**Multirotor drone for spraying crops**

**Who and why**
- Spraying contractors treat small, wet or steep fields that a tractor can't enter.
- They buy from farm machinery dealers, who stock spares. In season, worn spray parts and broken propeller blades are changed at the field's edge with hand tools.

**Work**
- 16 L (16 kg) of liquid, at 4 L/min or more, over a swath of 4 m
- Takes standard 110° flat-fan tips with a 15 mm flange
- 7 min hover with a full tank, leaving a fifth of the charge
- Hover power with a full tank: 4,600 W
- Mass with battery, tank empty: 24.8 kg
- Holds its height over the crop and detects obstacles on every side, in dust and at dusk

**Handling**
- One person folds it to 1,250 x 800 x 850 mm high, for a pickup bed
- Battery and tank come out without tools
- Stands on a 15° slope

**Loads and environment**
- Hard landing: three times full weight on two feet
- A nozzle caught in the crop: 50 N sideways
- One stopped motor ends in a controlled landing
- Rain, chemical mist and a gentle rinse; 0 to 40 °C

**Business**
- 10,000 a year
- Retail price US$8,500 with one battery; direct cost at most US$3,000
- Our trade is moulded plastics and cast, pressed and turned metal. We have no carbon-fibre production, and machining hours are scarce.

---

## What 16 litres asks of the lift

The price and our own trade rule out carbon fibre, so I plan on aluminium and glass-filled nylon. My estimate is 27.5 kg plus 1.1 kg of wires and hoses, so 28.6 kg empty and 44.6 kg at take-off. That is 438 N. The empty mass already exceeds its target.

The other cases follow from it:

- Landing: 3 x 438 / 2 = 657 N on each of two legs.
- Control needs well over hover thrust. I aim for 1.8 times.

## Rotors, fold and tank

| Choice | Option | At the brief's limits | Result |
|---|---|---|---|
| Rotors, equal disc area | Four, 1,026 mm | One stopped rotor leaves it without balance | Out |
| | **Six, 838 mm** | 73 N each in hover | Chosen |
| | Eight, 726 mm | Two more motors, controllers and hinges to pay for | Out on cost |
| Side arms, 672 mm | Fold up | 574 + 672 = 1,246 mm high | Out |
| | Fold down | Rear arms are only 452 mm up | Out |
| | Along the body, one level | Hinge pins 376 mm apart, so the arms collide | Out |
| | **Along the body, two levels** | They pass each other | Chosen |
| Tank, 17.6 L with air | On the deck, bay-sized plan | 600 + 293 = 893 mm | Out |
| | **Through the frame** | Cap at 763 mm | Chosen |
| Pumping | One pump, four valves | One fault stops all spraying | Out |
| | **A pump for each boom** | 1.2 L/min each | Chosen |

A rear rotor stands 98 mm above its arm axis and a front tube reaches 18 mm below its own. The front arms therefore sit 122 mm higher. The nose and tail arms are only 312 mm long and fold down, ending about 75 mm above the floor at the tail.

Neighbouring rotors stand at least 868 mm apart on their arms. On each side the two rotors lean 4° toward each other, so from above the front and rear propeller circles come within 18 mm of each other, but they also turn 122 mm apart in height. The tank's axis lies 25 mm ahead of the rotor centre, so its liquid shifts the balance by at most 16 x 25 / 44.6 = 9 mm.

## Turning six propellers

| Axis | Needs | Has |
|---|---|---|
| Rotor, hover | 2.8 N m at 2,350 rpm for 72 N; 2.84 for the 73 N of a full tank | 2.8 N m rated, so slightly short until 44.6 x (1 - 2.8 / 2.84) = 0.6 kg is sprayed or shed; heat to be tested |
| Rotor, full thrust | 2.8 x (3,200 / 2,350)² = 5.2 N m | 6 N m peak |
| Pump, 3 bar | 0.3 N/mm² x 724 mm³ / 2π = 0.035 N m mean, 0.11 at mid-stroke | 0.08 N m rated, held to 0.06; the motor's inertia must carry the peaks, to be tested |
| Radar, to 900 rpm in 1 s | 0.25 kg at 35 mm: 0.03 N m | 0.05 N m rated |

I estimate 72 N a rotor at 2,350 rpm and 134 N at 3,200. Six give 804 N, or 1.8 times the weight. The propeller sits directly on an outer-rotor motor with a 100 x 15 mm stator, so there is no gearbox. Two 6902 bearings carry the shaft, and a retainer under the lower one passes the thrust into the motor base.

Side rotors are canted 4° about their arms. In hover that gives 72 x sin 4° = 5 N sideways at 0.93 m, or 4.7 N m of yaw on top of the 2.8 N m of drag.

Each speed controller lies under its motor, against the cast seat through a thermal pad.

## An arm that folds by hand and stays stiff

Full thrust bends a side joint by 134 x 0.672 = 90 N m, less about 10 for the weight of the pod and boom. The tube is 36 x 1 mm aluminium. At the rivet holes it sees 77 N m on 797 mm³, or 97 MPa, against 276 at yield. The holes' edges see about 3 x 77 N m / 936 mm³ = 247 MPa, so their fatigue life must be worked out before release.

The arm turns on an 8 mm pin beside the tube. A sleeve with an M45 x 2 thread slides over the joint and wedges a tongue on its 1:5 cone. Six turns free it. The sleeve stays on the arm, so nothing gets lost. I estimate 85 to 110 MPa in the cast lugs at full thrust, still to be tested, as is the nylon sleeve's grip once it has crept.

Milled hinges would use machining hours on twelve parts for each aircraft. Die castings need only their fits, threads and holes cut.

## From tank to nozzle

The blown tank drops into its bay and opens a self-closing valve. After it come a flow meter, a manifold and four diaphragm pumps. A 1.6 mm stroke on about 24 mm gives 0.72 mL, so 2,400 rpm sweeps 1.7 L/min against the 1.2 needed. Limiting the motor current should stall a blocked pump at 5 bar or less.

Four booms hang under the side rotors with two 0.6 L/min tips each, 4.8 L/min in all. Each post is held by one cross bolt.

## Seeing through dust

Cameras fail in dust and at dusk. Fixed radars need a module, seal and cable for every direction. One radar module turning between the legs sweeps the circle, though the legs stand in its view, and an altimeter on the same bridge looks down. Two coils pass power across a gap, so no slip ring wears.

## Materials and processes at 10,000 a year

| Pieces | Material | Process and what it asks |
|---|---|---|
| Frame shells, blades, booms, leg tees | PA6-GF30 | Injection moulded; draft, even walls |
| Lock sleeves | PA6-GF30 | Moulded, then bored and threaded |
| Hinge roots, knuckles, motor seats, bells, leg sockets | Aluminium A380 | Die-cast; cored, fits machined |
| Arm tubes, posts, legs, skids | Aluminium 6061-T6 | Sawn and drilled |
| Motor bases | Aluminium 6061-T6 | Turned for the bearing seats |
| Motor shafts | Stainless steel 420 | Turned |
| Blade clamps | Aluminium 7075-T6 | Stamped |
| Bulkhead, gussets | Aluminium 5052-H32 | Stamped and bent |
| Tank | HDPE | Blow moulded, 2.5 mm wall |
| Manifold, pump heads | PP | Moulded with slides |
| Nozzle bodies and caps | Acetal | Moulded |
| Pod covers; nose cover | PC-ABS | Moulded |
| Radar cover | PC | Moulded |
| Hatch, nose and pod gaskets | Foam | Die-cut |

Stators, magnets, bearings, cells, connectors, meter, sensors, valves and spray tips are bought.

## Wires inside, hoses outside

Arm wires run inside the tubes, coiled with slack for the fold. Hoses run outside in clips, where a leak shows and doesn't run down the tube to a controller. The battery leads are AWG6, and each arm has a 60 A fuse.

## Building and servicing it

1. Bolt the landing gear to the lower shell, then the radar and sump.
2. Hang the nose bulkhead with its boards and pumps; fit the power board.
3. Screw in the hinge roots and pin on the finished arms.
4. Close the upper shell, then fit the nose cover, pod covers and booms.
5. Lower in battery and tank. Propellers go on last.

A hatch uncovers the power board. One M6 bolt frees a blade.

## Check against the brief

| Target | Verdict |
|---|---|
| 16 L, 16 kg | Met: 16 L and a tenth more of air; 804 N of thrust for 438 N |
| 24.8 kg empty | **Missed:** about 28.6 kg, the price of doing without carbon. Castings and battery must shed what they can; would the buyer take the rest? |
| 4,600 W hover | **Missed:** 6 x 2.84 N m x 248 rad/s = 4.2 kW at the shafts, about 4.9 kW (95 A) from the battery. Meeting it takes 1.8 kg less at take-off: 44.6 x (4.6 / 4.9)^(2/3) = 42.8 kg |
| 7 min hover | To be tested: the charge lasts 0.8 x 17.5 Ah / 95 A = 8.8 min, but the motors run just over their rated torque until that 0.6 kg is off |
| 4 L/min; 4 m swath | To be tested, both; 4.8 L/min by calculation |
| Standard tips | Met: the 15 mm flange sits in the cap's 16.1 mm bore |
| Folded size | Met: about 1,104 x 700 x 768 mm, over pods, blades and tank vent, within 1,250 x 800 x 850; folding by one person is to be tried |
| 15° slope | Met: 250 mm half track under a centre of mass below 600 mm, 22° |
| Hard landing | To be tested: the leg sees 21.2 N m on 464 mm³, 46 MPa; tees, sockets and shells are unproven |
| 50 N on a nozzle | To be tested: 44 MPa of bending in the post; the boom is unproven |
| One motor stopped | **Missed** until the spinning landing is worked out: four rotors lift 536 N, but yaw control is unproven. With a side rotor and its opposite off, the other two side rotors yaw it the same way, by 2 x 7.5 x (438 / 4) / 72 = 23 N m, so the flight program must land it spinning. It spins faster all the way down, and whether it touches down upright is unproven |
| Height and obstacles | To be tested, and so is sending the radar's data across the gap between the coils; the blind angles behind the legs must be worked out first |
| Rain, mist, rinse; 0 to 40 °C | To be tested; the nose breathes at its grommets and won't stand immersion |
| No tools for battery and tank | Met: two quarter-turn catches; the tank lifts out |
| Hand tools for wear parts | Met: tips by a hand-turned cap, blades by an M6 bolt and nut, though hose ear clamps are used once |
| 10,000 a year | Not shown: served by moulds, dies and stamping tools, but the machining hours for all castings, sleeves and turned parts are still to be added up |
| US$3,000 cost, US$8,500 retail | Not costed, which must be done before dies are ordered; served by nylon and aluminium, six rotors and cast hinges |

Weak spots and their remedies; the tank, the folded arms and the radar still lack theirs:

- Full thrust draws about 240 A, 40 A of it through each arm, so it is for bursts of at most 30 s, the battery connector's limit. A blown main fuse drops the aircraft: loaded to three quarters, the fuses must be at least 240 / 0.75 = 320 A and 40 / 0.75 = 53 A, so they are 350 A and 60 A. By my estimate 30 s warms the AWG6 leads by 60 K and the arms' AWG12 by 25 K, which silicone insulation stands.
- Only its weight and the coupling hold the tank, so a tumble throws out 16 kg: **missed**. Hand-turned catches must hold it down, and their places have to be worked out. The frame leaves 195 - 180 = 15 mm at each side of the tank's head, where a catch like the battery's needs 26 mm; at the front alone, they would let the tank tip out at the back.
- Folded arms swing freely and would strike whoever lifts the aircraft. Six hook-and-loop straps, 25 x 1,000 mm, must come in the box and aren't in the model yet: they tie the side arms to the legs, and the nose and tail arms to the cross braces, against their stops. The longest way is 283 mm, from the tail arm to its brace, so a loop takes about 750 mm. A strap left on keeps its arm from unfolding.
- The radar clears the ground by 48 mm, too little for tall stubble. The folded height leaves 850 - 768 = 82 mm for longer legs; how tall is the stubble the buyer lands in?

The model below has nothing yet of what is still open. Next:

1. Work out the tank's catches; release waits for them.
2. Work out the spinning landing; release waits for this too.
3. Find the mass to shed and ask the buyer, before dies are ordered.
4. Add up the cost and the machining hours, also before dies are ordered.
5. Work out the fatigue life at the arm tubes' rivet holes and the radar's blind angles, before release.

design.py (build123d, millimetres) builds the pieces and their assembly, and ends with product, the parts list, where each made piece names the folder of its shop programs. Its other words: bodies: what moves as one, the first standing still; joins: how the copies of a body hold; joints: a tree, each at 0 in the pose drawn; stops: copies that meet at the end of a range; loops: pins that close a linkage; followers: pushed along until they touch; order: each copy with the way it comes from, and how far; show: about six seconds of the product at work; carries: the load of its use; yearly: how many are made in a year; spec: the ratings, loads, sizes and flows of such a product; drives: what moves each axis; tools: tool points with their payload; balances: it walks, flies, swims or balances; harnesses: wires and cables with their ends, holds and runs, cut to length. Part 1 of 5:

FILE: design.py
"""Six-rotor crop sprayer with folding arms, a 16 L tank, four pumps, eight nozzles and a turning radar."""
import math

from build123d import *


DRAFT, PRESS, BOND = 1, 0.01, 0.04

# Rotor pattern; the nose points toward -y
ROTOR_X, ROTOR_Y, NOSE_Y = 836, 434, 688
FRONT_Z, NOSE_Z, REAR_Z = 574, 542, 452
TAIL_Z = FRONT_Z + REAR_Z - NOSE_Z
SWEEP, CANT = 19, 4
SIDE_ARM, END_ARM = 672, 312
BLADE_ANGLES = (44, -55, -80, 0, -7, 70)
SENSES = (1, -1, 1, -1, -1, 1)  # 1 is anticlockwise from above; on each side rotor, cant and drag yaw the same way

# Fold hinge: x along the arm from the joint face, the pin on the +y side
PIN_Y, PIN_D, BUSH_D, LUG_R, LUG_Z, EAR_Z, BUTTRESS_X = 29, 8, 10, 10, 15, 25, -13  # for 80 N m at full thrust
SIDE_FOLD, END_FOLD = 107, 90  # the booms then stand just clear of the legs
SHANK_X, SHANK_Y, SHANK_Z, COLLAR_X, COLLAR_D = -66, 18, 20, -9, 48.2
ROOT_HOLES, ROOT_RIB_X, ROOT_RIB_Y, ROOT_RIB_Z = [(-28, 0), (-56, 0)], -20, 6, 10.5
ROOT_POCKETS = [(-50, -34), (SHANK_X - 4, -62)]
NECK_D, NECK_BORE, NECK_END, TONGUE_END, CHEEK_Y = 34, 25, 36, 33, 17.4
LOCK_D, LOCK_PITCH, LOCK_START, LOCK_END, LOCK_TRAVEL = 45, 2, 56, 78, 12  # ISO 261 M45 x 2
LOCK_THREAD, LOCK_GUIDE, LOCK_RING_X, LOCK_RING_D, LOCK_GROOVE = (48, 74), 45.2, 40, 42, 2.6
CONE_X, CONE_D, CONE_TAPER = 23, 47.7, 1 / 5  # the sleeve wedges on the tongue, with 3 mm of thread in hand for wear
SLEEVE_D, SLEEVE_X0, SLEEVE_X1 = 54, 23.5, 82
KNUCKLE_D, KNUCKLE_END, RIVET_X = 41, 104, 97.5
TUBE_D, TUBE_WALL, TUBE_START, TUBE_STOP, BUNG_X = 36, 1, 44, -48, -62
LOOM_D = 9.5
HOSE_D, CLIP_EYE, CLIP_X = 8, 23, (170, 430)

# Motor pod: the origin lies where the rotor axis meets the arm axis
POD_RIM, PLATFORM, POD_FLOOR, POD_WALL, AERIAL_STUD = 23, 36, -39, 2, 12
POD_PLAN = {PLATFORM: [(57, 18), (32, 51), (-32, 54), (-56, 29)], POD_RIM: [(68, 20), (38, 56), (-34, 58), (-58, 31)], POD_FLOOR: [(37, 17), (20, 38), (-32, 40), (-52, 26)]}
SPINE_X, SPINE_TOP, STRAP_X, STRAP_Y, STRAP_LUG = -195, 35, (-72, -132, -178), 24.5, -10
PEG_X, PEG_HOLE = STRAP_X[-1], 6.1
STRAP_HOLES = [(x, s * STRAP_Y) for x in STRAP_X for s in (1, -1)]
COVER_HOLES = [(x, s * 45) for x in (-22, 20) for s in (1, -1)]
ESC_HOLES = [(x, s * 34) for x in (-41, 29) for s in (1, -1)]
ESC_BOX, ESC_Z, PHASE_X, PHASE_HOLE, BOARD = (-47, 34, -38.5, 38.5), 24, 41, 13, 1.6
BRIDGE_ROWS, BRIDGE_STRIP, SINK_BOX, SINK_GAP = (-16, 0, 16), 8, (-11.3, 11.3, -21.5, 21.5), 0.8
NOTCH_R, COLLAR_SPAN, FOAM_T, FOAM_SEATED = 21.5, (-58, -52), 1, 0.7
ESC_FEED_X, ESC_PHASE_X = -27, 19
ESC_FEEDS, ESC_PHASES = (4, [(ESC_FEED_X, y) for y in (5, -5)]), (3.5, [(ESC_PHASE_X, y + BRIDGE_STRIP) for y in BRIDGE_ROWS])  # bullet sockets

# Rotor motor, stator 100 x 15, on two ISO 15 bearings 6902
MOTOR_CIRCLE, BASE_D, TOWER_D, BEARING_Z = 44, 56, 36, (43, 55)
SHAFT_D, BEARING_D, BEARING_W, TOWER_TOP = 15, 28, 7, 62
BEARING_SEAT = BEARING_D - 2 * PRESS  # still tight at 80 degrees C
STATOR_D, STATOR_Z, STATOR_H, SLOTS, POLES, PHASE_BOOT = 100, 44, 15, 36, 42, 30
BELL_D, RING_BORE, RING_Z0, RING_Z1, BELL_TOP, HUB_TOP = 110, 105, 41, 64, 69, 81
BELL_SPIGOT, BELL_SPIGOT_Z, STATOR_PIN = RING_BORE + 0.08, 59.5, (-24, 0)

# Propeller
PROP_D, PIVOT_X, CLAMP_T, WASHER_T, ROOT_T, BLADE_FOLD = 838, 35, 3, 1, 6, 112
HUB_HOLES = [(x, y) for x in (10, -10) for y in (10, -10)]
PIVOTS = [(PIVOT_X, 0), (-PIVOT_X, 0)]
CLAMP_PLAN = [(46, 10), (14, 17), (-14, 17), (-46, 10)]
CLAMP_GAP = ROOT_T + 2 * WASHER_T
BLADE_Z = HUB_TOP + CLAMP_T + CLAMP_GAP / 2
# from the pivot: span, leading edge, trailing edge, fall of the trailing edge, thickness, camber; a rotor lifts 72 N at 2350 rpm and 134 N at 3200
BLADE_ROWS = [(7, 11, -11, 0, 5.5, 0), (22, 13, -13, 0.5, 5.5, 0), (45, 18, -24, 8, 5.3, 1.3), (75, 26, -42, 19, 5, 3.2), (105, 29, -47, 22, 4.6, 4.2), (150, 28, -44, 16.5, 4.4, 4.2),
              (200, 25, -38, 11.4, 4, 3.7), (260, 21, -31, 7.6, 3.4, 3), (320, 17, -23, 4.9, 2.8, 2.3), (362, 12, -17, 3.2, 2.2, 1.6), (PROP_D / 2 - PIVOT_X, 3, -12, 1.5, 1.6, 0.7)]

# Spray boom, in the pod's frame
POST_X, POST_D, POST_WALL, POST_TOP, POST_FOOT, POST_MOUTH, POST_BOLT = -102, 20, 1, -20, -286, -56, -42
POST_BORE, POST_LEAD = POST_D + 0.1, 0.5  # a slide fit for drawn tube to EN 754-7
BOOM_Z, NOZZLE_X, FEED_Z, FEED_Y = -258, (-12, -295), -249, 19

# Frame, front half: y, half width, parting height, rise above it, fall below it; the rear half is its image about the middle
FRAME_MID, FRAME_WALL, FRAME_R = (FRONT_Z + REAR_Z) / 2, 3, 14
FRAME_ROWS = [(-366, 32, NOSE_Z, 25, 25), (-336, 42, NOSE_Z, 27, 26), (-308, 62, 545, 33, 28), (-280, 118, 564, 31, 33), (-256, 162, FRONT_Z, 25, 42),
              (-238, 179, FRONT_Z, 25, 42), (-212, 190, FRONT_Z, 25, 42), (-180, 195, FRONT_Z, 25, 42), (-150, 195, 573, 25, 41), (-100, 195, 556, 28, 36)]
CENTRE_Y = -25
WELL_D, ROOT_LIMITER, LEG_LIMITER = 17, (6.6, 10, 16, 2), (5.5, 8, 12, 1)  # limiters: bore, barrel, flange and its thickness
TAPE_W, TAPE_T, TAPE_SEATED, DRAINS = 8, 1.5, 1.1, [(118, 225), (-118, 225)]
TANK_BAY, BATTERY_BAY = (-150, 150, -130, 80), (-98, 98, 113, 251)
BAYS = (TANK_BAY, 34), (BATTERY_BAY, 14)  # with their corner radii
SHELL_SCREWS = [(s * x, y) for x, y in ((92, -268), (184, CENTRE_Y), (50, 96), (62, 290)) for s in (1, -1)]
MASTS, MAST_Z, MAST_H = [(165, -158), (-165, -158)], 602, 82
MAST_HOLES = [(0, 14), (0, -14)]
BELLY_Z, BELLY_PORTS, PORT_D = 530, [(30, -153), (-30, -153)], 20
HATCH_BOX, HATCH_PORT, HATCH_Z = (-87, 87, -268, -142), (-68, 68, -252, -158), 600.5
HATCH_HOLES = [(s * x, y) for x, y in ((80, -228), (80, -182), (32, -263), (32, -147)) for s in (1, -1)]
POWER_BOX, POWER_Z = (-62, 62, -250, -162), 546
ARM_SOCKETS = [(0, -250, -90), (62, -208, 0), (62, -190, 0), (-62, -172, 180), (-62, -190, 180), (-62, -208, 180)]
BATTERY_LEADS = 5.5, [(38, -172), (51, -172)]
POWER_HOLES = [(s * x, y) for x, y in ((56, -244), (24, -168)) for s in (1, -1)]

# Tank
TANK_X, TANK_TOP, TANK_EAVES, TANK_WALL = 180, 728, 688, 2.5
SHOULDER_Z, TANK_FLOOR, OUTLET_Z = 600, 335, 314
WAIST_Z, LEDGE_Z, HOPPER_Z, HOPPER_X, HOPPER_Y = 515, 522, 465, 66, 70  # 16 L and a tenth more of air
TANK_PADS = {SHOULDER_Z: [(165, -98), (-165, -98)], LEDGE_Z: [(86, 96), (-86, 96)]}
FILLER_D, FILLER_TOP, OUTLET_D, CAP_BORE, CAP_Z, CAP_TOP = 100, 758, 40, 104.4, 731, 763
FILLER_PITCH, FILLER_THREAD_Z, OUTLET_PITCH, OUTLET_THREAD_Z = 6, 737, 4, 317

# Battery
BATTERY_BOX, BATTERY_FLOOR, BATTERY_Z, BATTERY_TOP, CELL_TOP = (-95, 95, 116, 248), 398, 520, 590, 541
BATTERY_PADS = [(s * 112, y) for y in (132, 232) for s in (1, -1)]
LID_HOLES = [(s * x, y) for x, y in ((103, 152), (103, 212), (56, 272)) for s in (1, -1)]
PLUG_Y, POLE_X, SOCKET_Z, SOCKET_FOOT, SOCKET_X, HANDLE_X, HANDLE_Y = 272, 10, 506, 452, 27, 60, 182
GUIDE_H, GUIDES_X, GUIDES_Y = 3.55, (65, -65), (142, 222)  # 0.3 of play in the bay
CATCH_X, CATCH_Y, CATCH_TURN, DETENT_R, DETENT_LIFT = 134, 160, 90, 8, 0.7

# Landing gear
TRACK, SKID_Z, SKID_L, LEG_SPREAD, LEG_LEAN, LEG_SPLAY = 500, 17, 640, 160, 10, 4
LEG_D, LEG_WALL, BRACE_D, BRACE_Z = 22, 1.5, 16, 200
FOOT_W, FOOT_L = 34, 40
CROSS_CLIP_Z, CROSS_CLIP_EYE = 362, 17
LEG_TOP = {-1: 520, 1: 424}
TEE_FLOOR, TEE_BOLT, SOCKET_FLOOR, SOCKET_BOLT, SOCKET_EARS = 16, 34, 8, 36, 23

# Sump, about the tank's axis
DOME_D, DOME_TOP, TRAY_D, TRAY_Z, TRAY_FLOOR = 200, 300, 238, 236, 222
CHANNEL_Z, RISER_Y, METER_Z, HEADER_Z, SENSOR_X = 256, -72, (296, 330), 348, 102
CHANNEL_HOLES = [(-14, -46), (62, 14), (-20, 0)]
OUTLETS_X = (40, 23, -23, -40)
METER_FEET, METER_HOLES = [(17.5, 0), (-17.5, 0)], [(0, 11.7), (0, -11.7)]

# Nose module and pumps; the module's frame has y up and z forward
BULKHEAD_Y, BULKHEAD_X, BULKHEAD_Z, SHEET, FLANGE_L = -226, 135, 405, 2, 30
HANGERS = [(x, BULKHEAD_Y + 20) for x in (100, 0, -100)]
GUSSETS_X, GUSSET_Y, GUSSET_FOOT, GUSSET_RIVETS, GUSSET_WEB, GUSSET_EDGE = (69, -69), -174, 440, (452, 502), -11, 7
NOSE_PLAN = {1: [(104, 525), (112, 490), (98, 420), (40, 407)], 46: [(102, 523), (110, 489), (95, 421), (38, 409)], 106: [(56, 500), (64, 482), (60, 426), (30, 413)]}
NOSE_HOLES = [(s * x, z) for x, z in ((115, 508), (111, 448)) for s in (1, -1)]
CAMERA_Z, CAMERA_RIB_X, LAMP_X, LAMP_Z, CAMERA_HOLES = 432, 27, 42, 439, [(30, 458), (-30, 458)]
CARD_BOX, CARD_AT, CARD_HOLES = (-38, 38, -37, 37), (54, 478), [(x, y) for x in (33, -33) for y in (32, -32)]
NOSE_PORTS, HOSE_TIES = [(0, 498), (0, 464)], [(129, 470), (-129, 470)]
PUMP_X, PUMP_Y, PUMP_Z = (104, 35, -35, -104), -195, 378
CRANK_Z, THROW, VALVE_Y, SPOUT_Z, INLET_Z = 32, 0.8, 7.5, -18, -44
PUMP_HOLES, PUMP_MOUNTS = [(x, y) for x in (22, -22) for y in (16, -16)], [(21, 47), (-21, 47)]

# Radar: z points down from its mounting face
RADAR_Z, RADAR_D, RADAR_H = 190, 138, 142
RADAR_CIRCLE, RADAR_PORT, DECK_Z, TURRET_Z, BRIDGE_Z, BRIDGE_X = 52, (47, 0), 25, 70, 94, 38
RADAR_BEARINGS, BRIDGE_HOLES, PANEL_HOLES = (67.5, 81), [(0, 9), (0, -9)], [(12, 110), (-12, 110)]
PANEL_BOX, RADAR_BOARD_D, RADAR_BOARD_Z, STATOR_PORT, PANEL_PORT = (-33, 33, 32, 126), 80, 14, (0, -20), (-26, 98)
ALTIMETER_POSTS, ALTIMETER_Z = [(16, -10), (-16, 10)], BRIDGE_Z + 25

ADD, CUT = Mode.ADD, Mode.SUBTRACT
FLAT, ALONG_X, ALONG_Y, FORWARD = Location(), Plane.YZ.location, Plane.ZX.location, Plane.XZ.location
FLIP = Rot(180, 0, 0)
MIDDLE = [(0, 0)]


# ---------------------------------------------------------------- sketches and features

def tan(degrees):
    return math.tan(math.radians(degrees))


def polar(radius, degrees):
    return radius * math.cos(math.radians(degrees)), radius * math.sin(math.radians(degrees))


def circle_of(d, count, start=0):
    return [polar(d / 2, start + 360 * k / count) for k in range(count)]


def about_x(half):
    return half + [(x, -y) for x, y in reversed(half)]


def about_y(half):
    return half[::-1] + [(-x, y) for x, y in half]


def moved_in(points, z, inset):
    """The corners of an anticlockwise polygon whose sides are moved in by inset."""
    corners = []
    for a, b, c in zip(points[-1:] + points[:-1], points, points[1:] + points[:1]):
        m, n = (Vector(p[1] - q[1], q[0] - p[0]).normalized() for p, q in ((a, b), (b, c)))
        corners.append(Vector(*b, z) + (m + n) * (inset / (1 + m.dot(n))))
    return corners


def outline(points, z=0, r=0, inset=0):
    """Sketch of a polygon with round corners."""
    face = Face(Wire.make_polygon(moved_in(points, z, inset)))
    return face.fillet_2d(max(r - inset, 0.3), face.vertices()) if r else face


def corners_of(x0, x1, y0, y1):
    return [(x0, y0), (x1, y0), (x1, y1), (x0, y1)]


def prism(points, z0, z1, r=0, draft=DRAFT, inset=0, mode=ADD, on=FLAT):
    """Extrudes a polygon from z0 to z1; with draft it narrows toward z1."""
    if draft:
        loft([on * outline(points, z0, r, inset), on * outline(points, z1, r, inset + abs(z1 - z0) * tan(draft))], ruled=True, mode=mode)
    else:
        extrude(on * outline(points, z0, r, inset), z1 - z0, dir=Plane(on).z_dir, mode=mode)


def pad(x0, x1, y0, y1, z0, z1, r=0, draft=DRAFT, inset=0, mode=ADD, on=FLAT):
    prism(corners_of(x0, x1, y0, y1), z0, z1, r, draft, inset, mode, on)


def revolved(*profile, at=MIDDLE, mode=ADD, on=FLAT):
    """Revolves a sketch of (radius, height) points about each place."""
    shape = Solid.revolve(Face(Wire.make_polygon([(r, 0, z) for r, z in profile])), 360, Axis.Z)
    add([on * Pos(x, y) * Rot(0, 0, 37) * shape for x, y in at], mode=mode)


def boss(d, z0, z1, at=MIDDLE, draft=DRAFT, mode=ADD, on=FLAT):
    revolved((0, z0), (d / 2, z0), (d / 2 - abs(z1 - z0) * tan(draft), z1), (0, z1), at=at, mode=mode, on=on)


def bore(d, z0, z1, at=MIDDLE, draft=0, on=FLAT):
    boss(d, z0, z1, at, draft, CUT, on)


def ring(inside, outside, z0, z1, at=MIDDLE, mode=ADD, on=FLAT):
    revolved((inside / 2, z0), (outside / 2, z0), (outside / 2, z1), (inside / 2, z1), at=at, mode=mode, on=on)


def socket(d, mouth, floor, at=MIDDLE, draft=0, lead=0.5, on=FLAT):
    """A bore with a lead-in chamfer, d wide at its floor."""
    r, way = d / 2 + abs(floor - mouth) * tan(draft), math.copysign(lead, floor - mouth)
    revolved((0, mouth), (r + lead, mouth), (r, mouth + way), (d / 2, floor), (0, floor), at=at, mode=CUT, on=on)


def bell_mouth(d, r, sweep=360, on=FLAT):
    """Rounds the mouth of a bore that runs from z = 0 upward, over an arc that starts at -y."""
    a, b, c = (0, -d / 2, r), (0, -d / 2 - r * (1 - math.sqrt(0.5)), r * (1 - math.sqrt(0.5))), (0, -d / 2 - r, 0)
    corner = Wire([Edge.make_three_point_arc(a, b, c), *Wire.make_polygon([c, (0, 1 - d / 2, 0), (0, 1 - d / 2, r), a], close=False).edges()])
    add(on * Solid.revolve(Face(corner), sweep, Axis.Z), mode=CUT)


TAP_DRILL = {3: 2.5, 4: 3.3, 5: 4.2, 6: 5}
TAP_RUNOUT = 2


def tapped(d, mouth, end, at=MIDDLE, on=FLAT):
    """A blind tapped hole with its run-out and drill point."""
    r, way = TAP_DRILL[d] / 2, math.copysign(1, end - mouth)
    revolved((0, mouth), (d / 2, mouth), (d / 2, end), (r, end), (r, end + way * TAP_RUNOUT), (0, end + way * (TAP_RUNOUT + 0.6 * r)), at=at, mode=CUT, on=on)


def make_ring(inside, outside, z0, z1):
    with BuildPart() as part:
        ring(inside, outside, z0, z1)
    return part.part


def make_tube(d, wall, length, holes=(), hole_d=4.5):
    with BuildPart() as tube:
        with BuildSketch():
            Circle(d / 2)
            Circle(d / 2 - wall, mode=CUT)
        extrude(amount=length)
        if holes:
            bore(hole_d, -d, d, [(z, 0) for z in holes], on=ALONG_Y)
    return tube.part


# ---------------------------------------------------------------- folding arms

def cone_r(x):
    return (CONE_D - (x - CONE_X) * CONE_TAPER) / 2


def hinge_root(fold, roll, back, machined):
    """Shank for the frame, collar, lug with its stop heel, and the tongue that the sleeve locks."""
    shank = Rot(roll, 0, 0)
    heel = [tuple(Vector(0, PIN_Y) + Vector(p).rotate(Axis.Z, fold))[:2] for p in ((0, 0.1 - LUG_R), (6, CHEEK_Y - PIN_Y))]
    with BuildPart() as hollow:
        pad(-14.5, 14.5, -14.5, 14.5, SHANK_X, ROOT_RIB_X, 7, 0.6, on=shank * ALONG_X)
        for turn in (0, 180):
            pad(-ROOT_RIB_Y, ROOT_RIB_Y, ROOT_RIB_Z, 20, SHANK_X, ROOT_RIB_X, 2, -0.6, mode=CUT, on=shank * ALONG_X * Rot(0, 0, turn))
        pad(-14.7, 14.7, -14.7, 14.7, 0, ROOT_RIB_X, 9.5, 0.6, on=ALONG_X)
    with BuildPart() as root:
        revolved((17.1, 0), (COLLAR_D / 2, 0), (cone_r(CONE_X) - 0.01, CONE_X), (cone_r(TONGUE_END - 1) - 0.01, TONGUE_END - 1), (22.3, TONGUE_END), (17.45, TONGUE_END), on=ALONG_X)
        pad(-8, 30, -30, 30, 0, 40, draft=-DRAFT, mode=CUT, on=ALONG_X)
        boss(COLLAR_D, 0, COLLAR_X, on=ALONG_X)
        pad(-SHANK_Y, SHANK_Y, -SHANK_Z - 0.9, SHANK_Z + 0.9, COLLAR_X, SHANK_X, 10, 0.6, on=shank * ALONG_X)
        prism([(back, 16), (0, 16), (0, CHEEK_Y + 0.3), (4.5, 20.2), *heel, (0, PIN_Y + LUG_R - 0.1), (-7, PIN_Y + 7), (back, PIN_Y)], -LUG_Z, LUG_Z, draft=0)
        boss(2 * LUG_R, -LUG_Z, LUG_Z, [(0, PIN_Y)], 0)
        add(hollow.part, mode=CUT)
        bell_mouth(28, 2.8, 180, ALONG_X * FLIP)  # the loom bends over this edge
        if back < COLLAR_X:
            pad(SHANK_Y + 0.2, 23.5, -9, 9, back, -7, 2, 2, mode=CUT, on=ALONG_X)
        else:
            pad(-LUG_R - 1, back, PIN_Y - 6, PIN_Y + 6, -LUG_Z, LUG_Z, draft=0, mode=CUT)
            pad(SHANK_Z + 1, 23.5, -11.5, 11.5, COLLAR_X, -7, 1, 2, mode=CUT, on=ALONG_X)
        for side in (1, -1):
            for x0, x1 in ROOT_POCKETS:
                pad(x0, x1, -3.6, 3.6, side * (SHANK_Z + 1), side * (ROOT_RIB_Z + 2.5), 2, 2, mode=CUT, on=shank)
        if machined:
            for side in (1, -1):
                pad(SHANK_X, COLLAR_X, -SHANK_Y, SHANK_Y, side * SHANK_Z, side * 24, draft=0, mode=CUT, on=shank)
            bore(6, -SHANK_Z, SHANK_Z, ROOT_HOLES, on=shank)
            bore(BUSH_D, -LUG_Z, LUG_Z, [(0, PIN_Y)])
        else:
            for side in (1, -1):
                bore(BUSH_D - 0.7, side * LUG_Z, 0, [(0, PIN_Y)], 1.5)
                bore(4.6, side * (SHANK_Z + 1), side * (ROOT_RIB_Z - 1), ROOT_HOLES, 1.5, shank)
    return root.part


def make_side_root(machined=True):
    return hinge_root(SIDE_FOLD, 0, BUTTRESS_X, machined)


def make_end_root(machined=True):
    return hinge_root(END_FOLD, 90, COLLAR_X + 0.6, machined)


def knuckle_ear(side):
    with BuildPart() as ear:
        prism([(1, 0), (19.4, 0), (19.4, 16), (8.6, PIN_Y + 4.5), (1, PIN_Y)], side * LUG_Z, side * EAR_Z)
        boss(2 * LUG_R, side * LUG_Z, side * EAR_Z, [(0, PIN_Y)])
        split(bisect_by=Plane((0, PIN_Y - 7, side * (LUG_Z + 1)), z_dir=(0, -tan(0.6), side)))
    return ear.part


def make_knuckle(machined=True):
    stock = 0 if machined else 0.5
    thread, tail, seat = LOCK_D / 2 + stock, KNUCKLE_D / 2 + stock, TUBE_D / 2 + 0.1 - stock
    taper = 0 if machined else 0.6
    with BuildPart() as pockets:
        for side in (1, -1):
            pad(5.5, 15, -2.5, 13, side * EAR_Z, side * 9, 2.5, 2)
        bore(NECK_D + 1, 0, NECK_END, on=ALONG_X)
    with BuildPart() as knuckle:
        revolved((0, 0), (NECK_D / 2, 0), (NECK_D / 2, NECK_END - 1), (thread, NECK_END), (thread, LOCK_THREAD[1]), (tail, LOCK_THREAD[1] + 2), (tail, KNUCKLE_END), (0, KNUCKLE_END), on=ALONG_X)
        for side in (1, -1):
            pad(0.1, 20.5, -7, CHEEK_Y, 0, side * EAR_Z, 3, 0.6)  # a cheek spreads the ear's load round the neck
            add(knuckle_ear(side))
        add(pockets.part, mode=CUT)
        revolved((0, KNUCKLE_END), (seat + 0.5, KNUCKLE_END), (seat, KNUCKLE_END - 0.5), (seat - taper, TUBE_START + stock), (16, TUBE_START + stock), (NECK_BORE / 2 - 0.3, NECK_END - 4),
                 (NECK_BORE / 2, 0), (0, 0), mode=CUT, on=ALONG_X)
        bell_mouth(NECK_BORE - 0.2, 2.5, on=ALONG_X)
        if machined:
            bore(PIN_D, -EAR_Z, EAR_Z, [(0, PIN_Y)])
            ring(LOCK_RING_D, LOCK_D + 1, LOCK_RING_X - LOCK_GROOVE / 2, LOCK_RING_X + LOCK_GROOVE / 2, mode=CUT, on=ALONG_X)
            bore(4.1, -KNUCKLE_D, KNUCKLE_D, [(RIVET_X, 0)])
    return knuckle.part


CONE_END = CONE_X + (CONE_D - LOCK_GUIDE) / CONE_TAPER


def make_lock_sleeve(machined=True):
    """Its cone draws the tongue tight; an O-ring under its plain bore keeps it from working loose."""
    r, shoulder = SLEEVE_D / 2, LOCK_END + 1
    if machined:
        inside = [(LOCK_D / 2, shoulder), (LOCK_D / 2, LOCK_START), (LOCK_GUIDE / 2, LOCK_START), (LOCK_GUIDE / 2, CONE_END), (cone_r(SLEEVE_X0), SLEEVE_X0)]
    else:
        inside = [(21.15, shoulder), (21.42, LOCK_START), (22.1, LOCK_START), (22.3, CONE_END), (cone_r(SLEEVE_X0) - 0.3, SLEEVE_X0)]
    with BuildPart() as sleeve:
        revolved((r + 0.4, SLEEVE_X0), (r - 0.8, CONE_END + 6), (r - 1.8, SLEEVE_X1 - 2), (r - 3.5, SLEEVE_X1), (20.8, SLEEVE_X1), (20.85, shoulder), *inside)
        for k in range(12):
            pad(r - 2.8, r + 1, -2.2, 2.2, SLEEVE_X0, SLEEVE_X1 - 8, 1.2, 0.6, on=Rot(0, 0, 30 * k))
    return sleeve.part


def tube_length(arm):
    return arm + TUBE_STOP - TUBE_START


def peg_height(arm):
    return arm + PEG_X - TUBE_START


SIDE_PEGS, END_PEGS = (90 - CANT, CANT - 90), (180,)  # a side tube has a hole for either hand


def arm_tube(arm, peg_angles):
    with BuildPart() as tube:
        add(make_tube(TUBE_D, TUBE_WALL, tube_length(arm), [RIVET_X - TUBE_START], 4.1))
        for angle in peg_angles:
            bore(PEG_HOLE, 10, TUBE_D, [(0, peg_height(arm))], on=Rot(0, 0, angle) * ALONG_X)
    return tube.part


def make_side_tube():
    return arm_tube(SIDE_ARM, SIDE_PEGS)


def make_end_tube():
    return arm_tube(END_ARM, END_PEGS)


def pod_section(z, toward, inset, shift):
    """The pod's plan at height z, moved by shift along its side wall toward another height."""
    share = shift / abs(toward - z)
    plan = [(a + (c - a) * share, b + (d - b) * share) for (a, b), (c, d) in zip(POD_PLAN[z], POD_PLAN[toward])]
    return outline(about_x(plan), z + (toward - z) * share, 16, inset)


def seat_spine(inset):
    """The channel that lies over the tube, with a dip over the boom's tee."""
    with BuildPart() as spine:
        end = -59 if inset else -49
        loft([outline(corners_of(SPINE_X, end, -25, 25), 1 - inset, 4, inset), outline(corners_of(SPINE_X + 2, end - 1, -17, 17), SPINE_TOP - inset, 4, inset)], ruled=True)
        pad(POST_X - 8, POST_X + 12, -30, 30, 26.5 - inset, 40, draft=-10, inset=-inset, mode=CUT)
    return spine.part


def under_dish(grow):
    with BuildPart() as room:
        pad(-58.2, 200, -200, 200, POD_RIM + grow, -60, draft=-2, inset=-grow)
    return room.part


def make_motor_seat(machined=True):
    with BuildPart() as room:
        add(seat_spine(POD_WALL))
        for x in STRAP_X:
            pad(x - 1.2, x + 1.2, -30, 30, -2, 40, draft=-0.6, mode=CUT)
        bore(8, -2, 30, STRAP_HOLES, -DRAFT)
    with BuildPart() as dish:
        loft([pod_section(POD_RIM, PLATFORM, 2.6, -1), pod_section(PLATFORM, POD_RIM, 2.6, 3)], ruled=True)
        bore(7, ESC_Z, PLATFORM, ESC_HOLES, -2)
        bore(7, POD_RIM, PLATFORM, COVER_HOLES, -2)
        pad(*SINK_BOX, ESC_Z + SINK_GAP, PLATFORM, 3, -2, mode=CUT)
    with BuildPart() as seat:
        add(seat_spine(0))
        add(under_dish(0), mode=CUT)
        loft([pod_section(POD_RIM, PLATFORM, 0, 0), pod_section(PLATFORM, POD_RIM, 0, 0)], ruled=True)
        pad(66, POD_PLAN[POD_RIM][0][0] + 0.1, -13, 13, POD_RIM, POD_RIM + 2.6)  # land for the gate
        boss(9, 1, 18, STRAP_HOLES, 1.5)
        boss(BEARING_D - 0.1, PLATFORM, PLATFORM + 1.5, draft=5)
        add([room.part, dish.part], mode=CUT)
        pad(*SINK_BOX, ESC_Z + SINK_GAP + 3, PLATFORM + 2, 5, -2, 3, CUT)
        bore(PHASE_HOLE - 0.2, PLATFORM - 4, PLATFORM, [(PHASE_X, 0)], -1.5)
        bore(TUBE_D, SPINE_X - 1, TUBE_STOP, on=ALONG_X)
        boss(PEG_HOLE - 0.2, TUBE_D / 2 - 2, SPINE_TOP - 1, [(PEG_X, 0)], -DRAFT)  # keys the seat to the tube
        if machined:
            bore(4.5, PLATFORM - 3, PLATFORM, circle_of(MOTOR_CIRCLE, 4, 45))
            tapped(4, 1, 11, STRAP_HOLES)
            tapped(3, ESC_Z, ESC_Z + 7.5, ESC_HOLES)
            tapped(3, POD_RIM, POD_RIM + 7.5, COVER_HOLES)
    return seat.part


STRAP_TOP = 0.8  # 0.2 short of the seat's bosses: the screws squeeze the tube by that much and then close metal on metal


def strap_band(x):
    with BuildPart() as band:
        revolved((0, -7), (21, -7), (22, -6), (22, 6), (21, 7), (0, 7), on=ALONG_X)
        pad(-6.8, 6.8, -30, 30, STRAP_TOP, -30, draft=0.6, mode=Mode.INTERSECT)
        pad(-5, 5, -29.5, 29.5, STRAP_TOP, STRAP_LUG, 4.5)
    return Pos(x, 0, 0) * band.part


def tube_bed(reach):
    bore(TUBE_D, -reach, reach, on=ALONG_X)
    pad(-reach, reach, -TUBE_D / 2, TUBE_D / 2, -0.6, 2, draft=-3, inset=0.02, mode=CUT)


def make_seat_strap():
    with BuildPart() as strap:
        add(strap_band(0))
        tube_bed(8)
        bore(4.5, STRAP_LUG, STRAP_TOP, [(0, STRAP_Y), (0, -STRAP_Y)], -DRAFT)
    return strap.part


def pod_form(inset):
    with BuildPart() as form:
        loft([pod_section(POD_FLOOR, POD_RIM, inset, inset), pod_section(POD_RIM, POD_FLOOR, inset, -inset)], ruled=True)
        for x, y in COVER_HOLES:
            pad(x - 3.5, x + 3.5, y - 3.5, y + 3.5, POD_RIM - POD_WALL + inset, POD_FLOOR - 1, 2.9, -DRAFT, -0.8 * inset, CUT)
    return form.part


def notch_plan(grow, top):
    r = NOTCH_R + grow
    return [(-r, -r, r - 0.5), (r, -r, r - 0.5), (r + (top + r) * tan(DRAFT), top, 0.5), (-r - (top + r) * tan(DRAFT), top, 0.5)]


def notch_prism(grow, top, x0, x1):
    plan = notch_plan(grow, top)
    face = outline([corner[:2] for corner in plan], x0)
    for y, z, r in plan:
        face = face.fillet_2d(r, face.vertices().sort_by_distance((y, z, x0))[:1])
    extrude(ALONG_X * face, x1 - x0, dir=(1, 0, 0))


def tube_notch():
    with BuildPart() as notch:
        notch_prism(0, 45, -62, -47)
    return notch.part


COLLAR_GROW, COLLAR_TOP, COLLAR_EYE = 0.7, POD_RIM - FOAM_SEATED, TUBE_D - 1


def make_tube_collar():
    """Seals the pod cover's notch round the tube."""
    with BuildPart() as collar:
        notch_prism(COLLAR_GROW, COLLAR_TOP, *COLLAR_SPAN)
        bore(COLLAR_EYE, *COLLAR_SPAN, on=ALONG_X)
    return collar.part


POD_BAND = (-0.2, 3)


def make_pod_gasket():
    with BuildPart() as gasket:
        for inset, mode in zip(POD_BAND, (ADD, CUT)):
            prism(about_x(POD_PLAN[POD_RIM]), 0, FOAM_T, 16, 0, inset, mode)
    return gasket.part


LENS_TILT = math.degrees(math.atan2(POD_PLAN[POD_RIM][0][0] - POD_PLAN[POD_FLOOR][0][0], POD_RIM - POD_FLOOR))
LENS_PLACE = Pos(POD_PLAN[POD_FLOOR][0][0], 0, POD_FLOOR) * Rot(0, LENS_TILT, 0) * Pos(0, 0, 23) * ALONG_X


def make_pod_cover(machined=True):
    """Its screw wells stand proud of the rim and set the gasket's squeeze."""
    with BuildPart() as rim:
        pad(-80, 80, -80, 80, POD_RIM - FOAM_SEATED, POD_RIM + 1, draft=0)
        bore(13, 0, POD_RIM + 1, COVER_HOLES)
    with BuildPart() as cover:
        add(pod_form(0))
        add([pod_form(POD_WALL), tube_notch(), rim.part], mode=CUT)
        bore(3.4, POD_RIM - 3, POD_RIM, COVER_HOLES)
        pad(41, 53, -4, 4, POD_FLOOR, 4, 2, 0, mode=CUT)
        boss(12.4, POD_FLOOR + 1, POD_FLOOR + AERIAL_STUD)
        bore(6 if machined else 4.8, POD_FLOOR, POD_FLOOR + AERIAL_STUD)  # M6 for an aerial or a breather
    return cover.part


def make_pod_breather():
    with BuildPart() as breather:
        boss(6, 0, 7, draft=0)
        prism(hexagon(10), 0, -3, draft=0)
    return breather.part


def make_lamp_lens():
    with BuildPart() as lens:
        pad(-8, 8, -19, 19, 0, 1.5, 3, 10)
    return lens.part


# ---------------------------------------------------------------- rotor motors and propellers

def make_motor_base():
    r, seat, low, high = TOWER_D / 2 - 0.02, BEARING_SEAT / 2, BEARING_Z[0] + BEARING_W, BEARING_Z[1]
    with BuildPart() as base:
        revolved((seat + 0.5, PLATFORM), (BASE_D / 2, PLATFORM), (BASE_D / 2, STATOR_Z), (r, STATOR_Z), (r, TOWER_TOP - 0.5), (r - 0.5, TOWER_TOP), (seat + 0.5, TOWER_TOP),
                 (seat, TOWER_TOP - 0.5), (seat, high), (12, high), (12, low), (seat, low), (seat, PLATFORM + 0.5))
        bore(4, PLATFORM, STATOR_Z, circle_of(MOTOR_CIRCLE, 4, 45))
        bore(3, PLATFORM, STATOR_Z, [STATOR_PIN])
    return base.part


SHAFT_Z = BEARING_Z[0] + 0.2


def make_motor_shaft():
    r, top = SHAFT_D / 2, HUB_TOP + CLAMP_T
    with BuildPart() as shaft:
        revolved((0, SHAFT_Z), (r - 0.5, SHAFT_Z), (r, SHAFT_Z + 0.5), (r, TOWER_TOP), (r + 0.02, TOWER_TOP + 0.5), (r + 0.02, HUB_TOP - 2), (9, HUB_TOP - 2), (9, HUB_TOP),
                 (3.95, HUB_TOP), (3.95, top - 0.5), (3.45, top), (0, top))
        tapped(5, SHAFT_Z, SHAFT_Z + 12)
    return shaft.part


RETAINER_D, RETAINER_HOLE = 19, 5.3


def make_retainer():
    return make_ring(RETAINER_HOLE, RETAINER_D, 0, SHEET)


def make_motor_bell(machined=True):
    """Spigot and shaft seat are turned in one set-up; with its ring and magnets it is balanced to G6.3."""
    stock = 0 if machined else 0.5
    spigot, web = BELL_SPIGOT / 2 + stock, BELL_TOP - 3
    with BuildPart() as bell:
        revolved((0, TOWER_TOP - stock), (9.5, TOWER_TOP - stock), (9.6, TOWER_TOP + 1), (12, web), (49.8, web), (50.4, BELL_SPIGOT_Z), (spigot - 0.3, BELL_SPIGOT_Z), (spigot - stock / 5, BELL_SPIGOT_Z + 0.5),
                 (spigot, RING_Z1 - stock), (BELL_D / 2, RING_Z1 - stock), (BELL_D / 2, RING_Z1), (BELL_D / 2 - 0.1, BELL_TOP - 2), (BELL_D / 2 - 3, BELL_TOP), (12.3, BELL_TOP), (12, HUB_TOP + stock), (0, HUB_TOP + stock))
        boss(8.6, BELL_TOP, HUB_TOP + stock, HUB_HOLES, 1.5)
        for k in range(6):
            prism([(25, -6), (45, -15), (45, 15), (25, 6)], web, BELL_TOP, 4, -3, mode=CUT, on=Rot(0, 0, 30 + 60 * k))
        if machined:
            bore(SHAFT_D, TOWER_TOP, HUB_TOP)
            bore(18.4, HUB_TOP - 2, HUB_TOP)
            socket(SHAFT_D, HUB_TOP - 2, BELL_TOP)
            bore(4, TOWER_TOP, HUB_TOP, HUB_HOLES)
        else:
            bore(SHAFT_D - 1, HUB_TOP + 1, TOWER_TOP - 1, draft=1.5)
    return bell.part


def make_flux_ring():
    return make_ring(RING_BORE, BELL_D, RING_Z0, RING_Z1)


def toothed(root, tip, count, share):
    pitch = 360 / count
    return [polar(r, pitch * (k + a)) for k in range(count) for r, a in ((root, -share / 2), (tip, -share / 2), (tip, share / 2), (root, share / 2))]


def make_stator():
    with BuildPart() as stator:
        prism(toothed(46, STATOR_D / 2, SLOTS, 0.75), STATOR_Z, STATOR_Z + STATOR_H, draft=0)
        revolved((34, STATOR_Z), (36, STATOR_Z - 3), (45, STATOR_Z - 3), (47, STATOR_Z), (47, STATOR_Z + STATOR_H), (45, TOWER_TOP), (36, TOWER_TOP), (34, STATOR_Z + STATOR_H))
        boss(10, STATOR_Z, PHASE_BOOT, [(PHASE_X, 0)], 0)
        bore(TOWER_D, STATOR_Z, TOWER_TOP)
        ring(TOWER_D + 6, 60, STATOR_Z + 4, TOWER_TOP, mode=CUT)
        bore(3.1, STATOR_Z, STATOR_Z + 4.5, [STATOR_PIN])
    return stator.part


def make_magnet_set():
    with BuildPart() as magnets:
        boss(RING_BORE - 0.06, STATOR_Z, STATOR_Z + STATOR_H, draft=0)
        prism(toothed(STATOR_D / 2 + 0.6, 52, POLES, 0.15), STATOR_Z, STATOR_Z + STATOR_H, draft=0, mode=CUT)
    return magnets.part


def make_blade_clamp():
    with BuildPart() as clamp:
        extrude(outline(about_x(CLAMP_PLAN), r=9), CLAMP_T)
        bore(8, 0, CLAMP_T)
        bore(4.3, 0, CLAMP_T, HUB_HOLES)
        bore(6.2, 0, CLAMP_T, PIVOTS)
    return clamp.part


def make_hub_spacer():
    with BuildPart() as spacer:
        pad(-15, 15, -15, 15, 0, CLAMP_GAP, 5)
        for turn in (0, 90):
            pad(-12, 12, -5, 5, 0, CLAMP_GAP, 2, mode=CUT, on=Rot(0, 0, turn))
        bore(18, 0, CLAMP_GAP, draft=DRAFT)
        bore(4.7, 0, CLAMP_GAP, HUB_HOLES, DRAFT)
    return spacer.part


def make_blade_bush():
    return make_tube(9, 1.4, CLAMP_GAP)


CHORD = (0, 0.04, 0.15, 0.35, 0.6, 0.82, 1)
FULLNESS = (0, 0.45, 0.85, 1, 0.8, 0.42, 0)
EDGE_LAND, NECK_LANDS = 0.9, {7: 4.5, 22: 4, 45: 1.8}  # by span: the neck has blunt edges
LEAD_RISE = {22: 0.2, 45: 2.5, 75: 5.5, 105: 5.5, 150: 2}  # by span: the steep sections straddle the plane of the pivot, so that their pull doesn't bend the neck


def camber_line(row, hand):
    x, lead, trail, fall, _, camber = row
    return [Vector(x, hand * (lead + (trail - lead) * c), LEAD_RISE.get(x, 0) + 4 * camber * c * (1 - c) - fall * c) for c in CHORD]


def blade(hand):
    sections = []
    for row in BLADE_ROWS:
        land = NECK_LANDS.get(row[0], EDGE_LAND)
        rise = [Vector(0, 0, land + (row[4] - land) * f) / 2 for f in FULLNESS]
        upper, lower = ([p + h * s for p, h in zip(camber_line(row, hand), rise)] for s in (1, -1))
        skins = [Edge.make_spline(side, parameters=[math.sqrt(c) for c in CHORD]) for side in (upper, lower)]
        sections.append(Face(Wire([skins[0], Edge.make_line(upper[-1], lower[-1]), skins[1], Edge.make_line(lower[0], upper[0])])))
    with BuildPart() as part:
        loft(sections)
        boss(28, 0, ROOT_T / 2)
        boss(28, 0, -ROOT_T / 2)
        bore(9.2, -ROOT_T / 2, ROOT_T / 2)
    return part.part


def make_blade_ccw():
    return blade(1)


def make_blade_cw():
    return blade(-1)


# ---------------------------------------------------------------- tees, booms and nozzles

TEE_WALL, TEE_GAP, TEE_CROTCH = 3, 0.4, 5


def tee_barrels(run, branch, half, length, along):
    r = run / 2 + TEE_WALL
    revolved((0, -half), (r - 1, -half), (r, 2 - half), (r, half - 2), (r - 1, half), (0, half), on=along)
    r = branch / 2 + TEE_WALL - 0.3
    revolved((0, 0), (r, 0), (r, length - 2), (r - 0.8, length), (0, length))


POST_TEE_HALF, POST_SEAT = STRAP_X[0] - POST_X, 13


def make_post_tee(machined=True):
    """Two seat straps and the post's socket in one; a cross bolt holds the post, so that a boom is changed in the field."""
    half = POST_TEE_HALF
    with BuildPart() as tee:
        boss(TUBE_D + 5, -half, half, draft=0, on=ALONG_X)
        split(bisect_by=Plane.XY.offset(STRAP_TOP), keep=Keep.BOTTOM)
        add([strap_band(half), strap_band(-half)])
        boss(2 * (POST_SEAT - (POST_BOLT + 10) * tan(DRAFT)), -10, POST_MOUTH)
        loft([outline(corners_of(-x, x, -y, y), z) for x, y, z in ((half, 1.9, -19), (11, 1.3, POST_MOUTH + 4))], ruled=True)
        tube_bed(half + 8)
        bore(4.5, STRAP_LUG, STRAP_TOP, [(x, y) for x in (half, -half) for y in (STRAP_Y, -STRAP_Y)], -DRAFT)
        if machined:
            socket(POST_BORE, POST_MOUTH, 0, lead=POST_LEAD)
            bore(4.1, -20, 20, [(POST_BOLT, 0)], on=ALONG_Y)
        else:
            bore(POST_D - 0.6, POST_MOUTH, 0, draft=0.6)
    return tee.part


def bolt_seat(tube):
    return tube / 2 + TEE_WALL + 0.5


def tee_half(run, branch, half, length, skew):
    """The +y half of a split tee: a through tube along x, turned by skew, and a branch along z. Two cross bolts draw the halves shut."""
    along = Rot(0, skew, 0) * ALONG_X
    with BuildPart() as part:
        tee_barrels(run, branch, half, length, along)
        for z, tube in ((0, run), (TEE_BOLT, branch)):
            boss(11, 0, bolt_seat(tube), [(z, 0)], 2, on=ALONG_Y)
        split(bisect_by=Plane.ZX.offset(TEE_GAP))
        bore(run, -half, half, on=along)
        bore(branch, TEE_CROTCH, length)
        bore(4.5, 0, 20, [(0, 0), (TEE_BOLT, 0)], -DRAFT / 2, ALONG_Y)
    return part.part


SKID_TEE, BRACE_TEE = (LEG_D, LEG_D, 26, 50), (LEG_D, BRACE_D, 19, 44)


def make_skid_tee_a():
    return tee_half(*SKID_TEE, LEG_SPLAY)


def make_skid_tee_b():
    return mirror(make_skid_tee_a(), Plane.YZ)


def make_brace_tee_a():
    return tee_half(*BRACE_TEE, LEG_LEAN)


def make_brace_tee_b():
    return mirror(make_brace_tee_a(), Plane.YZ)


def make_drop_post():
    return make_tube(POST_D, POST_WALL, POST_TOP - POST_FOOT, [POST_BOLT - POST_FOOT], 4.1)


def boom_form(inset):
    outer, inner = NOZZLE_X
    with BuildPart() as form:
        pad(inner + 13, outer - 13, -9, 9, BOOM_Z - 18 - inset, BOOM_Z - inset, 3, 3, inset)
    return form.part


def boom_keel():
    """What lies below the boom's lower edge, which rises to the nozzle eyes."""
    outer, inner = NOZZLE_X
    with BuildPart() as keel:
        prism([(inner - 80, BOOM_Z - 90), (outer + 80, BOOM_Z - 90), (outer + 80, BOOM_Z - 3), (outer - 18, BOOM_Z - 3), (outer - 42, BOOM_Z - 17.5),
               (inner + 42, BOOM_Z - 17.5), (inner + 18, BOOM_Z - 3), (inner - 80, BOOM_Z - 3)], -90, 90, draft=0, on=FORWARD)
    return keel.part


FEED_SEATS = [(POST_X, FEED_Y), (POST_X, -FEED_Y)]


def make_spray_boom():
    eyes, post = [(x, 0) for x in NOZZLE_X], [(POST_X, 0)]
    with BuildPart() as room:
        add(boom_form(2.2))
        bore(26.8, BOOM_Z - 22, BOOM_Z, post, -DRAFT)
    with BuildPart() as boom:
        add(boom_form(0))
        add([room.part, boom_keel()], mode=CUT)
        pad(NOZZLE_X[0] - 17.5, NOZZLE_X[0] + 13, -13, 13, BOOM_Z - 3, BOOM_Z, 10)
        pad(NOZZLE_X[1] - 13, NOZZLE_X[1] + 17.5, -13, 13, BOOM_Z - 3, BOOM_Z, 10)
        boss(26.5, BOOM_Z - 17.5, BOOM_Z + 16, post)
        boss(26.5, BOOM_Z - 17.5, POST_FOOT - 3, post)
        boss(10.6, BOOM_Z - 17.5, BOOM_Z, FEED_SEATS)
        pad(POST_X - 1.5, POST_X + 1.5, -FEED_Y, FEED_Y, BOOM_Z - 17.5, BOOM_Z - 1)
        socket(POST_D + 0.1, BOOM_Z + 16, POST_FOOT, post, 0.55)
        socket(5, BOOM_Z, BOOM_Z - 4, FEED_SEATS)
        bore(6.6, BOOM_Z - 17.5, BOOM_Z - 4, FEED_SEATS, DRAFT)
        bore(15.92, BOOM_Z - 3, BOOM_Z, eyes)
        for x in NOZZLE_X:
            pad(x - 10.7, x + 10.7, -5, 5, BOOM_Z - 3, BOOM_Z, 0.8, 0, mode=CUT)
    return boom.part


SPIGOT_D, SPIGOT_BORE, BARB_L, CLAMP_L = 6, 3.6, 4.5, 5.5  # for 8 x 5 hose


def spigot(z0, z1, at=MIDDLE, on=FLAT, barb=True):
    """A hose spigot that ends at z1 in a lead-in, with a seat for the clamp behind the barb."""
    r, back = SPIGOT_D / 2, math.copysign(1, z0 - z1)
    tip = [(r + 0.5, z1 + BARB_L * back)] * barb
    revolved((0, z0), (r + 0.3, z0), (r + 0.06, z1 + (BARB_L + CLAMP_L) * back), (r, z1 + BARB_L * back), *tip, (r - 0.3, z1), (0, z1), at=at, on=on)


def make_hose_clamp():
    """A steel band that passes over the barb with the hose; its ear is then crimped shut."""
    with BuildPart() as clamp:
        ring(SPIGOT_D + 0.06, HOSE_D + 0.8, -BARB_L - CLAMP_L, -BARB_L - 0.1)  # drawn with the squeezed wall of the hose inside it
        pad(HOSE_D / 2, HOSE_D / 2 + 1.6, -1.2, 1.2, -BARB_L - CLAMP_L, -BARB_L - 0.1, draft=0)
    return clamp.part


FEED_ARM, BLEED_Y = 16, 11


def make_hose_tee(machined=True):
    with BuildPart() as part:
        for side in (1, -1):
            pad(-4.5, 4.5, -4.5, 4.5, 0, side * 4, 2, on=ALONG_Y)
            spigot(0, side * FEED_ARM, on=ALONG_X)
        spigot(0, FEED_ARM)
        boss(8.6, 3, BLEED_Y, on=ALONG_Y)
        revolved((0, 0), (3.5, 0), (3.5, BOOM_Z - FEED_Z), (2.45, BOOM_Z - FEED_Z), (2.45, -13.2), (2.85, -13.2), (2.1, -15), (0, -15))
        pad(-15, -6, -0.7, 0.7, -4, 4, draft=0, mode=CUT, on=ALONG_Y)
        for side in (1, -1):
            bore(SPIGOT_BORE, side * FEED_ARM, 0, draft=0.5, on=ALONG_X)
        bore(SPIGOT_BORE - 0.2, FEED_ARM, 0, draft=0.5)
        bore(2.4, -15, -4, draft=0.5)
        bore(2.4, BLEED_Y, 0, draft=DRAFT, on=ALONG_Y)
        if machined:
            tapped(5, BLEED_Y, BLEED_Y - 5.5, on=ALONG_Y)
    return part.part


def make_bleed_valve():
    """Opened by its knurled head, it lets the air out of a dry line."""
    with BuildPart() as valve:
        boss(5, 0, -5, draft=0)
        prism(hexagon(8), 0, 2.5, draft=0)
        revolved((0, 2.5), (2.5, 2.5), (2.5, 3.5), (4.5, 3.5), (4.5, 7.5), (4, 8), (0, 8))
    return valve.part


NOZZLE_SPOUT, STEM_END, BAYONET_Z, BAYONET_TURN = 26, -20, -9, 45

def make_nozzle_body():
    feed = FEED_Z - BOOM_Z
    with BuildPart() as body:
        revolved((0, STEM_END), (7.4, STEM_END), (8, STEM_END + 0.6), (8, 0), (11, 0), (11, 2.5), (7, 3), (7, feed + 4), (5.5, feed + 5.5), (0, feed + 6))
        pad(-10, 10, -2.5, 2.5, BAYONET_Z - 3, BAYONET_Z, 1, 0)
        spigot(0, NOZZLE_SPOUT, [(0, feed)], ALONG_X)
        bore(10, STEM_END, feed + 3, draft=DRAFT)
        bore(SPIGOT_BORE, NOZZLE_SPOUT, 0, [(0, feed)], 0.5, ALONG_X)
    return body.part


def bayonet_window(turn, reach=20):
    with BuildPart() as window:
        pad(-2.7, 9.2, BAYONET_Z - 3.2, BAYONET_Z - 0.05, 3, reach, draft=-0.6, on=Rot(0, 0, turn) * ALONG_X)
    return window.part


def bayonet_entry():
    with BuildPart() as entry:
        pad(-10.2, 10.2, -2.7, 2.7, BAYONET_Z - 3.1, 0, 1, -DRAFT, on=Rot(0, 0, BAYONET_TURN))
    return entry.part


def make_nozzle_cap():
    """A bayonet cap; the drip valve's rubber flange keeps it tight on the body's lugs."""
    with BuildPart() as cap:
        revolved((8.7, -3), (11.9, -3), (12.1, -14), (10.8, -24), (9, -26.5), (6.2, -26.5), (6.2, -24), (8.05, -24), (8.32, -3.4))
        for k in range(8):
            loft([Rot(0, 0, 45 * k) * outline(corners_of(9, r, -w, w), z, 0.8) for r, w, z in ((13, 1.8, -5), (17, 2, -14), (12, 1.8, -23.5))], ruled=True)
        add([bayonet_entry(), bayonet_window(0), bayonet_window(180)], mode=CUT)
    return cap.part


def make_nozzle_tip():
    with BuildPart() as tip:
        revolved((0, -33), (3, -33), (6, -30), (6, -24), (7.5, -24), (7.5, -22), (0, -22))  # ISO 8169 flange
        bore(4, -22, -30)
        bore(1, -30, -33)
        pad(-7, 7, -0.6, 0.6, -33, -31.5, draft=0, mode=CUT)
    return tip.part


def make_drip_valve():
    """A sprung poppet shuts upward on its seat against the tank's head; the pump pushes it down, toward the tip."""
    with BuildPart() as valve:
        revolved((3.3, 0), (7.5, 0), (7.5, 2.5), (4.5, 2.5), (4.5, 18), (1.5, 18), (1.5, 16.5), (3.3, 14.7))
        pad(-3.5, 3.5, -0.6, 0.6, 1, 3, draft=0)
        revolved((0, 2), (0.9, 2), (0.9, 12), (2.1, 12), (2.1, 13), (0, 15.1))  # drawn open and without its spring
    return valve.part


def make_hose_clip():
    eye = [(CLIP_EYE, 0)]
    with BuildPart() as clip:
        boss(TUBE_D + 4, 0, 8)
        boss(HOSE_D + 3.6, 0, 8, eye)
        bore(TUBE_D - 0.8, 0, 8)
        bore(HOSE_D, 0, 8, eye)
    return clip.part


# ---------------------------------------------------------------- frame

def arm_frame(x, y, z, heading, length):
    """At the joint face, x along the arm and z up."""
    return Pos(x, y, z) * Rot(0, 0, heading) * Pos(-length, 0, 0)


# Arms 1 to 6: nose, front left, rear left, tail, rear right, front right
ARM_LENGTHS = (END_ARM, SIDE_ARM, SIDE_ARM) * 2
ARMS = [arm_frame(*at, length) for at, length in zip([(0, -NOSE_Y, NOSE_Z, -90), (ROTOR_X, -ROTOR_Y, FRONT_Z, -SWEEP), (ROTOR_X, ROTOR_Y, REAR_Z, SWEEP), (0, NOSE_Y, TAIL_Z, 90),
                                                      (-ROTOR_X, ROTOR_Y, REAR_Z, 180 - SWEEP), (-ROTOR_X, -ROTOR_Y, FRONT_Z, 180 + SWEEP)], ARM_LENGTHS)]
CORNERS = [(1, -1), (-1, -1), (1, 1), (-1, 1)]


def point(place, x=0, y=0, z=0):
    return [round(v, 4) for v in (place * Pos(x, y, z)).position]


def way(place, x=0, y=0, z=0):
    return [round(v, 6) for v in (place * Pos(x, y, z)).position - place.position]


def leg_axis(sx, sy):
    up = Vector(0, 0, 1).rotate(Axis.X, sy * LEG_SPLAY).rotate(Axis.Y, -sx * LEG_LEAN)
    return Vector(sx * TRACK / 2, CENTRE_Y + sy * LEG_SPREAD, SKID_Z), up


def on_leg(sx, sy, z):
    foot, up = leg_axis(sx, sy)
    return foot + up * ((z - foot.Z) / up.Z)


LEG_HEADS = [on_leg(sx, sy, LEG_TOP[sy]) for sx, sy in CORNERS]
ROOT_SCREWS = [point(arm, x, y) for arm in ARMS for x, y in ROOT_HOLES]
MAST_SCREWS = [(x + u, y + v) for x, y in MASTS for u, v in MAST_HOLES]
LEG_SCREWS = [(x, y + s * SOCKET_EARS, z) for x, y, z in LEG_HEADS for s in (1, -1)]
SEAM = FOAM_SEATED / 2
FRAME_END = -FRAME_ROWS[0][0]
FRAME_STATIONS = [FRAME_END * (k / 18 - 1) for k in range(37)]


def frame_row(y):
    """Half width, parting height, rise and fall at y, on smooth curves through the rows."""
    rows = FRAME_ROWS + [(-at, w, 2 * FRAME_MID - z, fall, rise) for at, w, z, rise, fall in reversed(FRAME_ROWS)]
    rates = [[(v - u) / (b[0] - a[0]) for u, v in zip(a, b)] for a, b in zip(rows, rows[1:])]
    slopes = [rates[0], *([2 * p * q / (p + q) if p * q > 0 else 0 for p, q in zip(a, b)] for a, b in zip(rates, rates[1:])), rates[-1]]
    k = sum(row[0] < y for row in rows[1:-1])
    h = rows[k + 1][0] - rows[k][0]
    t = (y - rows[k][0]) / h
    return [(1 + 2 * t) * (1 - t) ** 2 * a + t * (1 - t) ** 2 * h * p + t * t * (3 - 2 * t) * b + t * t * (t - 1) * h * q for a, b, p, q in zip(rows[k], rows[k + 1], slopes[k], slopes[k + 1])][1:]


def parting_z(y):
    return round(frame_row(y)[1], 1)


def boss_z(y):
    """Where the two shells' screw bosses meet."""
    return round(parting_z(y)) + 7


def frame_skin(side, inset):
    """The upper (1) or lower (-1) skin, moved in by inset and run on past the parting."""
    sections = []
    for y in FRAME_STATIONS:
        (w, mid, *highs), ahead, astern = frame_row(y), frame_row(y - 1), frame_row(y + 1)
        top = lambda row: row[1] + side * row[2 + (side < 0)]
        w -= inset * math.hypot(1, (astern[0] - ahead[0]) / 2)
        high = highs[side < 0] - inset * math.hypot(1, (top(astern) - top(ahead)) / 2)
        r = FRAME_R - inset
        flank = lambda h, less=0: (w - tan(4) * h - less, y, mid + side * h)
        left = [flank(-6 - inset), flank(high - r), flank(high - 0.4 * r), flank(high, 0.4 * r), flank(high, r)]
        right = [(-x, y, z) for x, _, z in reversed(left)]
        sections.append(Wire([Edge.make_line(*left[:2]), Edge.make_bezier(*left[1:]), Edge.make_line(left[-1], right[0]),
                              Edge.make_bezier(*right[:-1]), Edge.make_line(*right[-2:]), Edge.make_line(right[-1], left[0])]))
    return Solid.make_loft(sections)
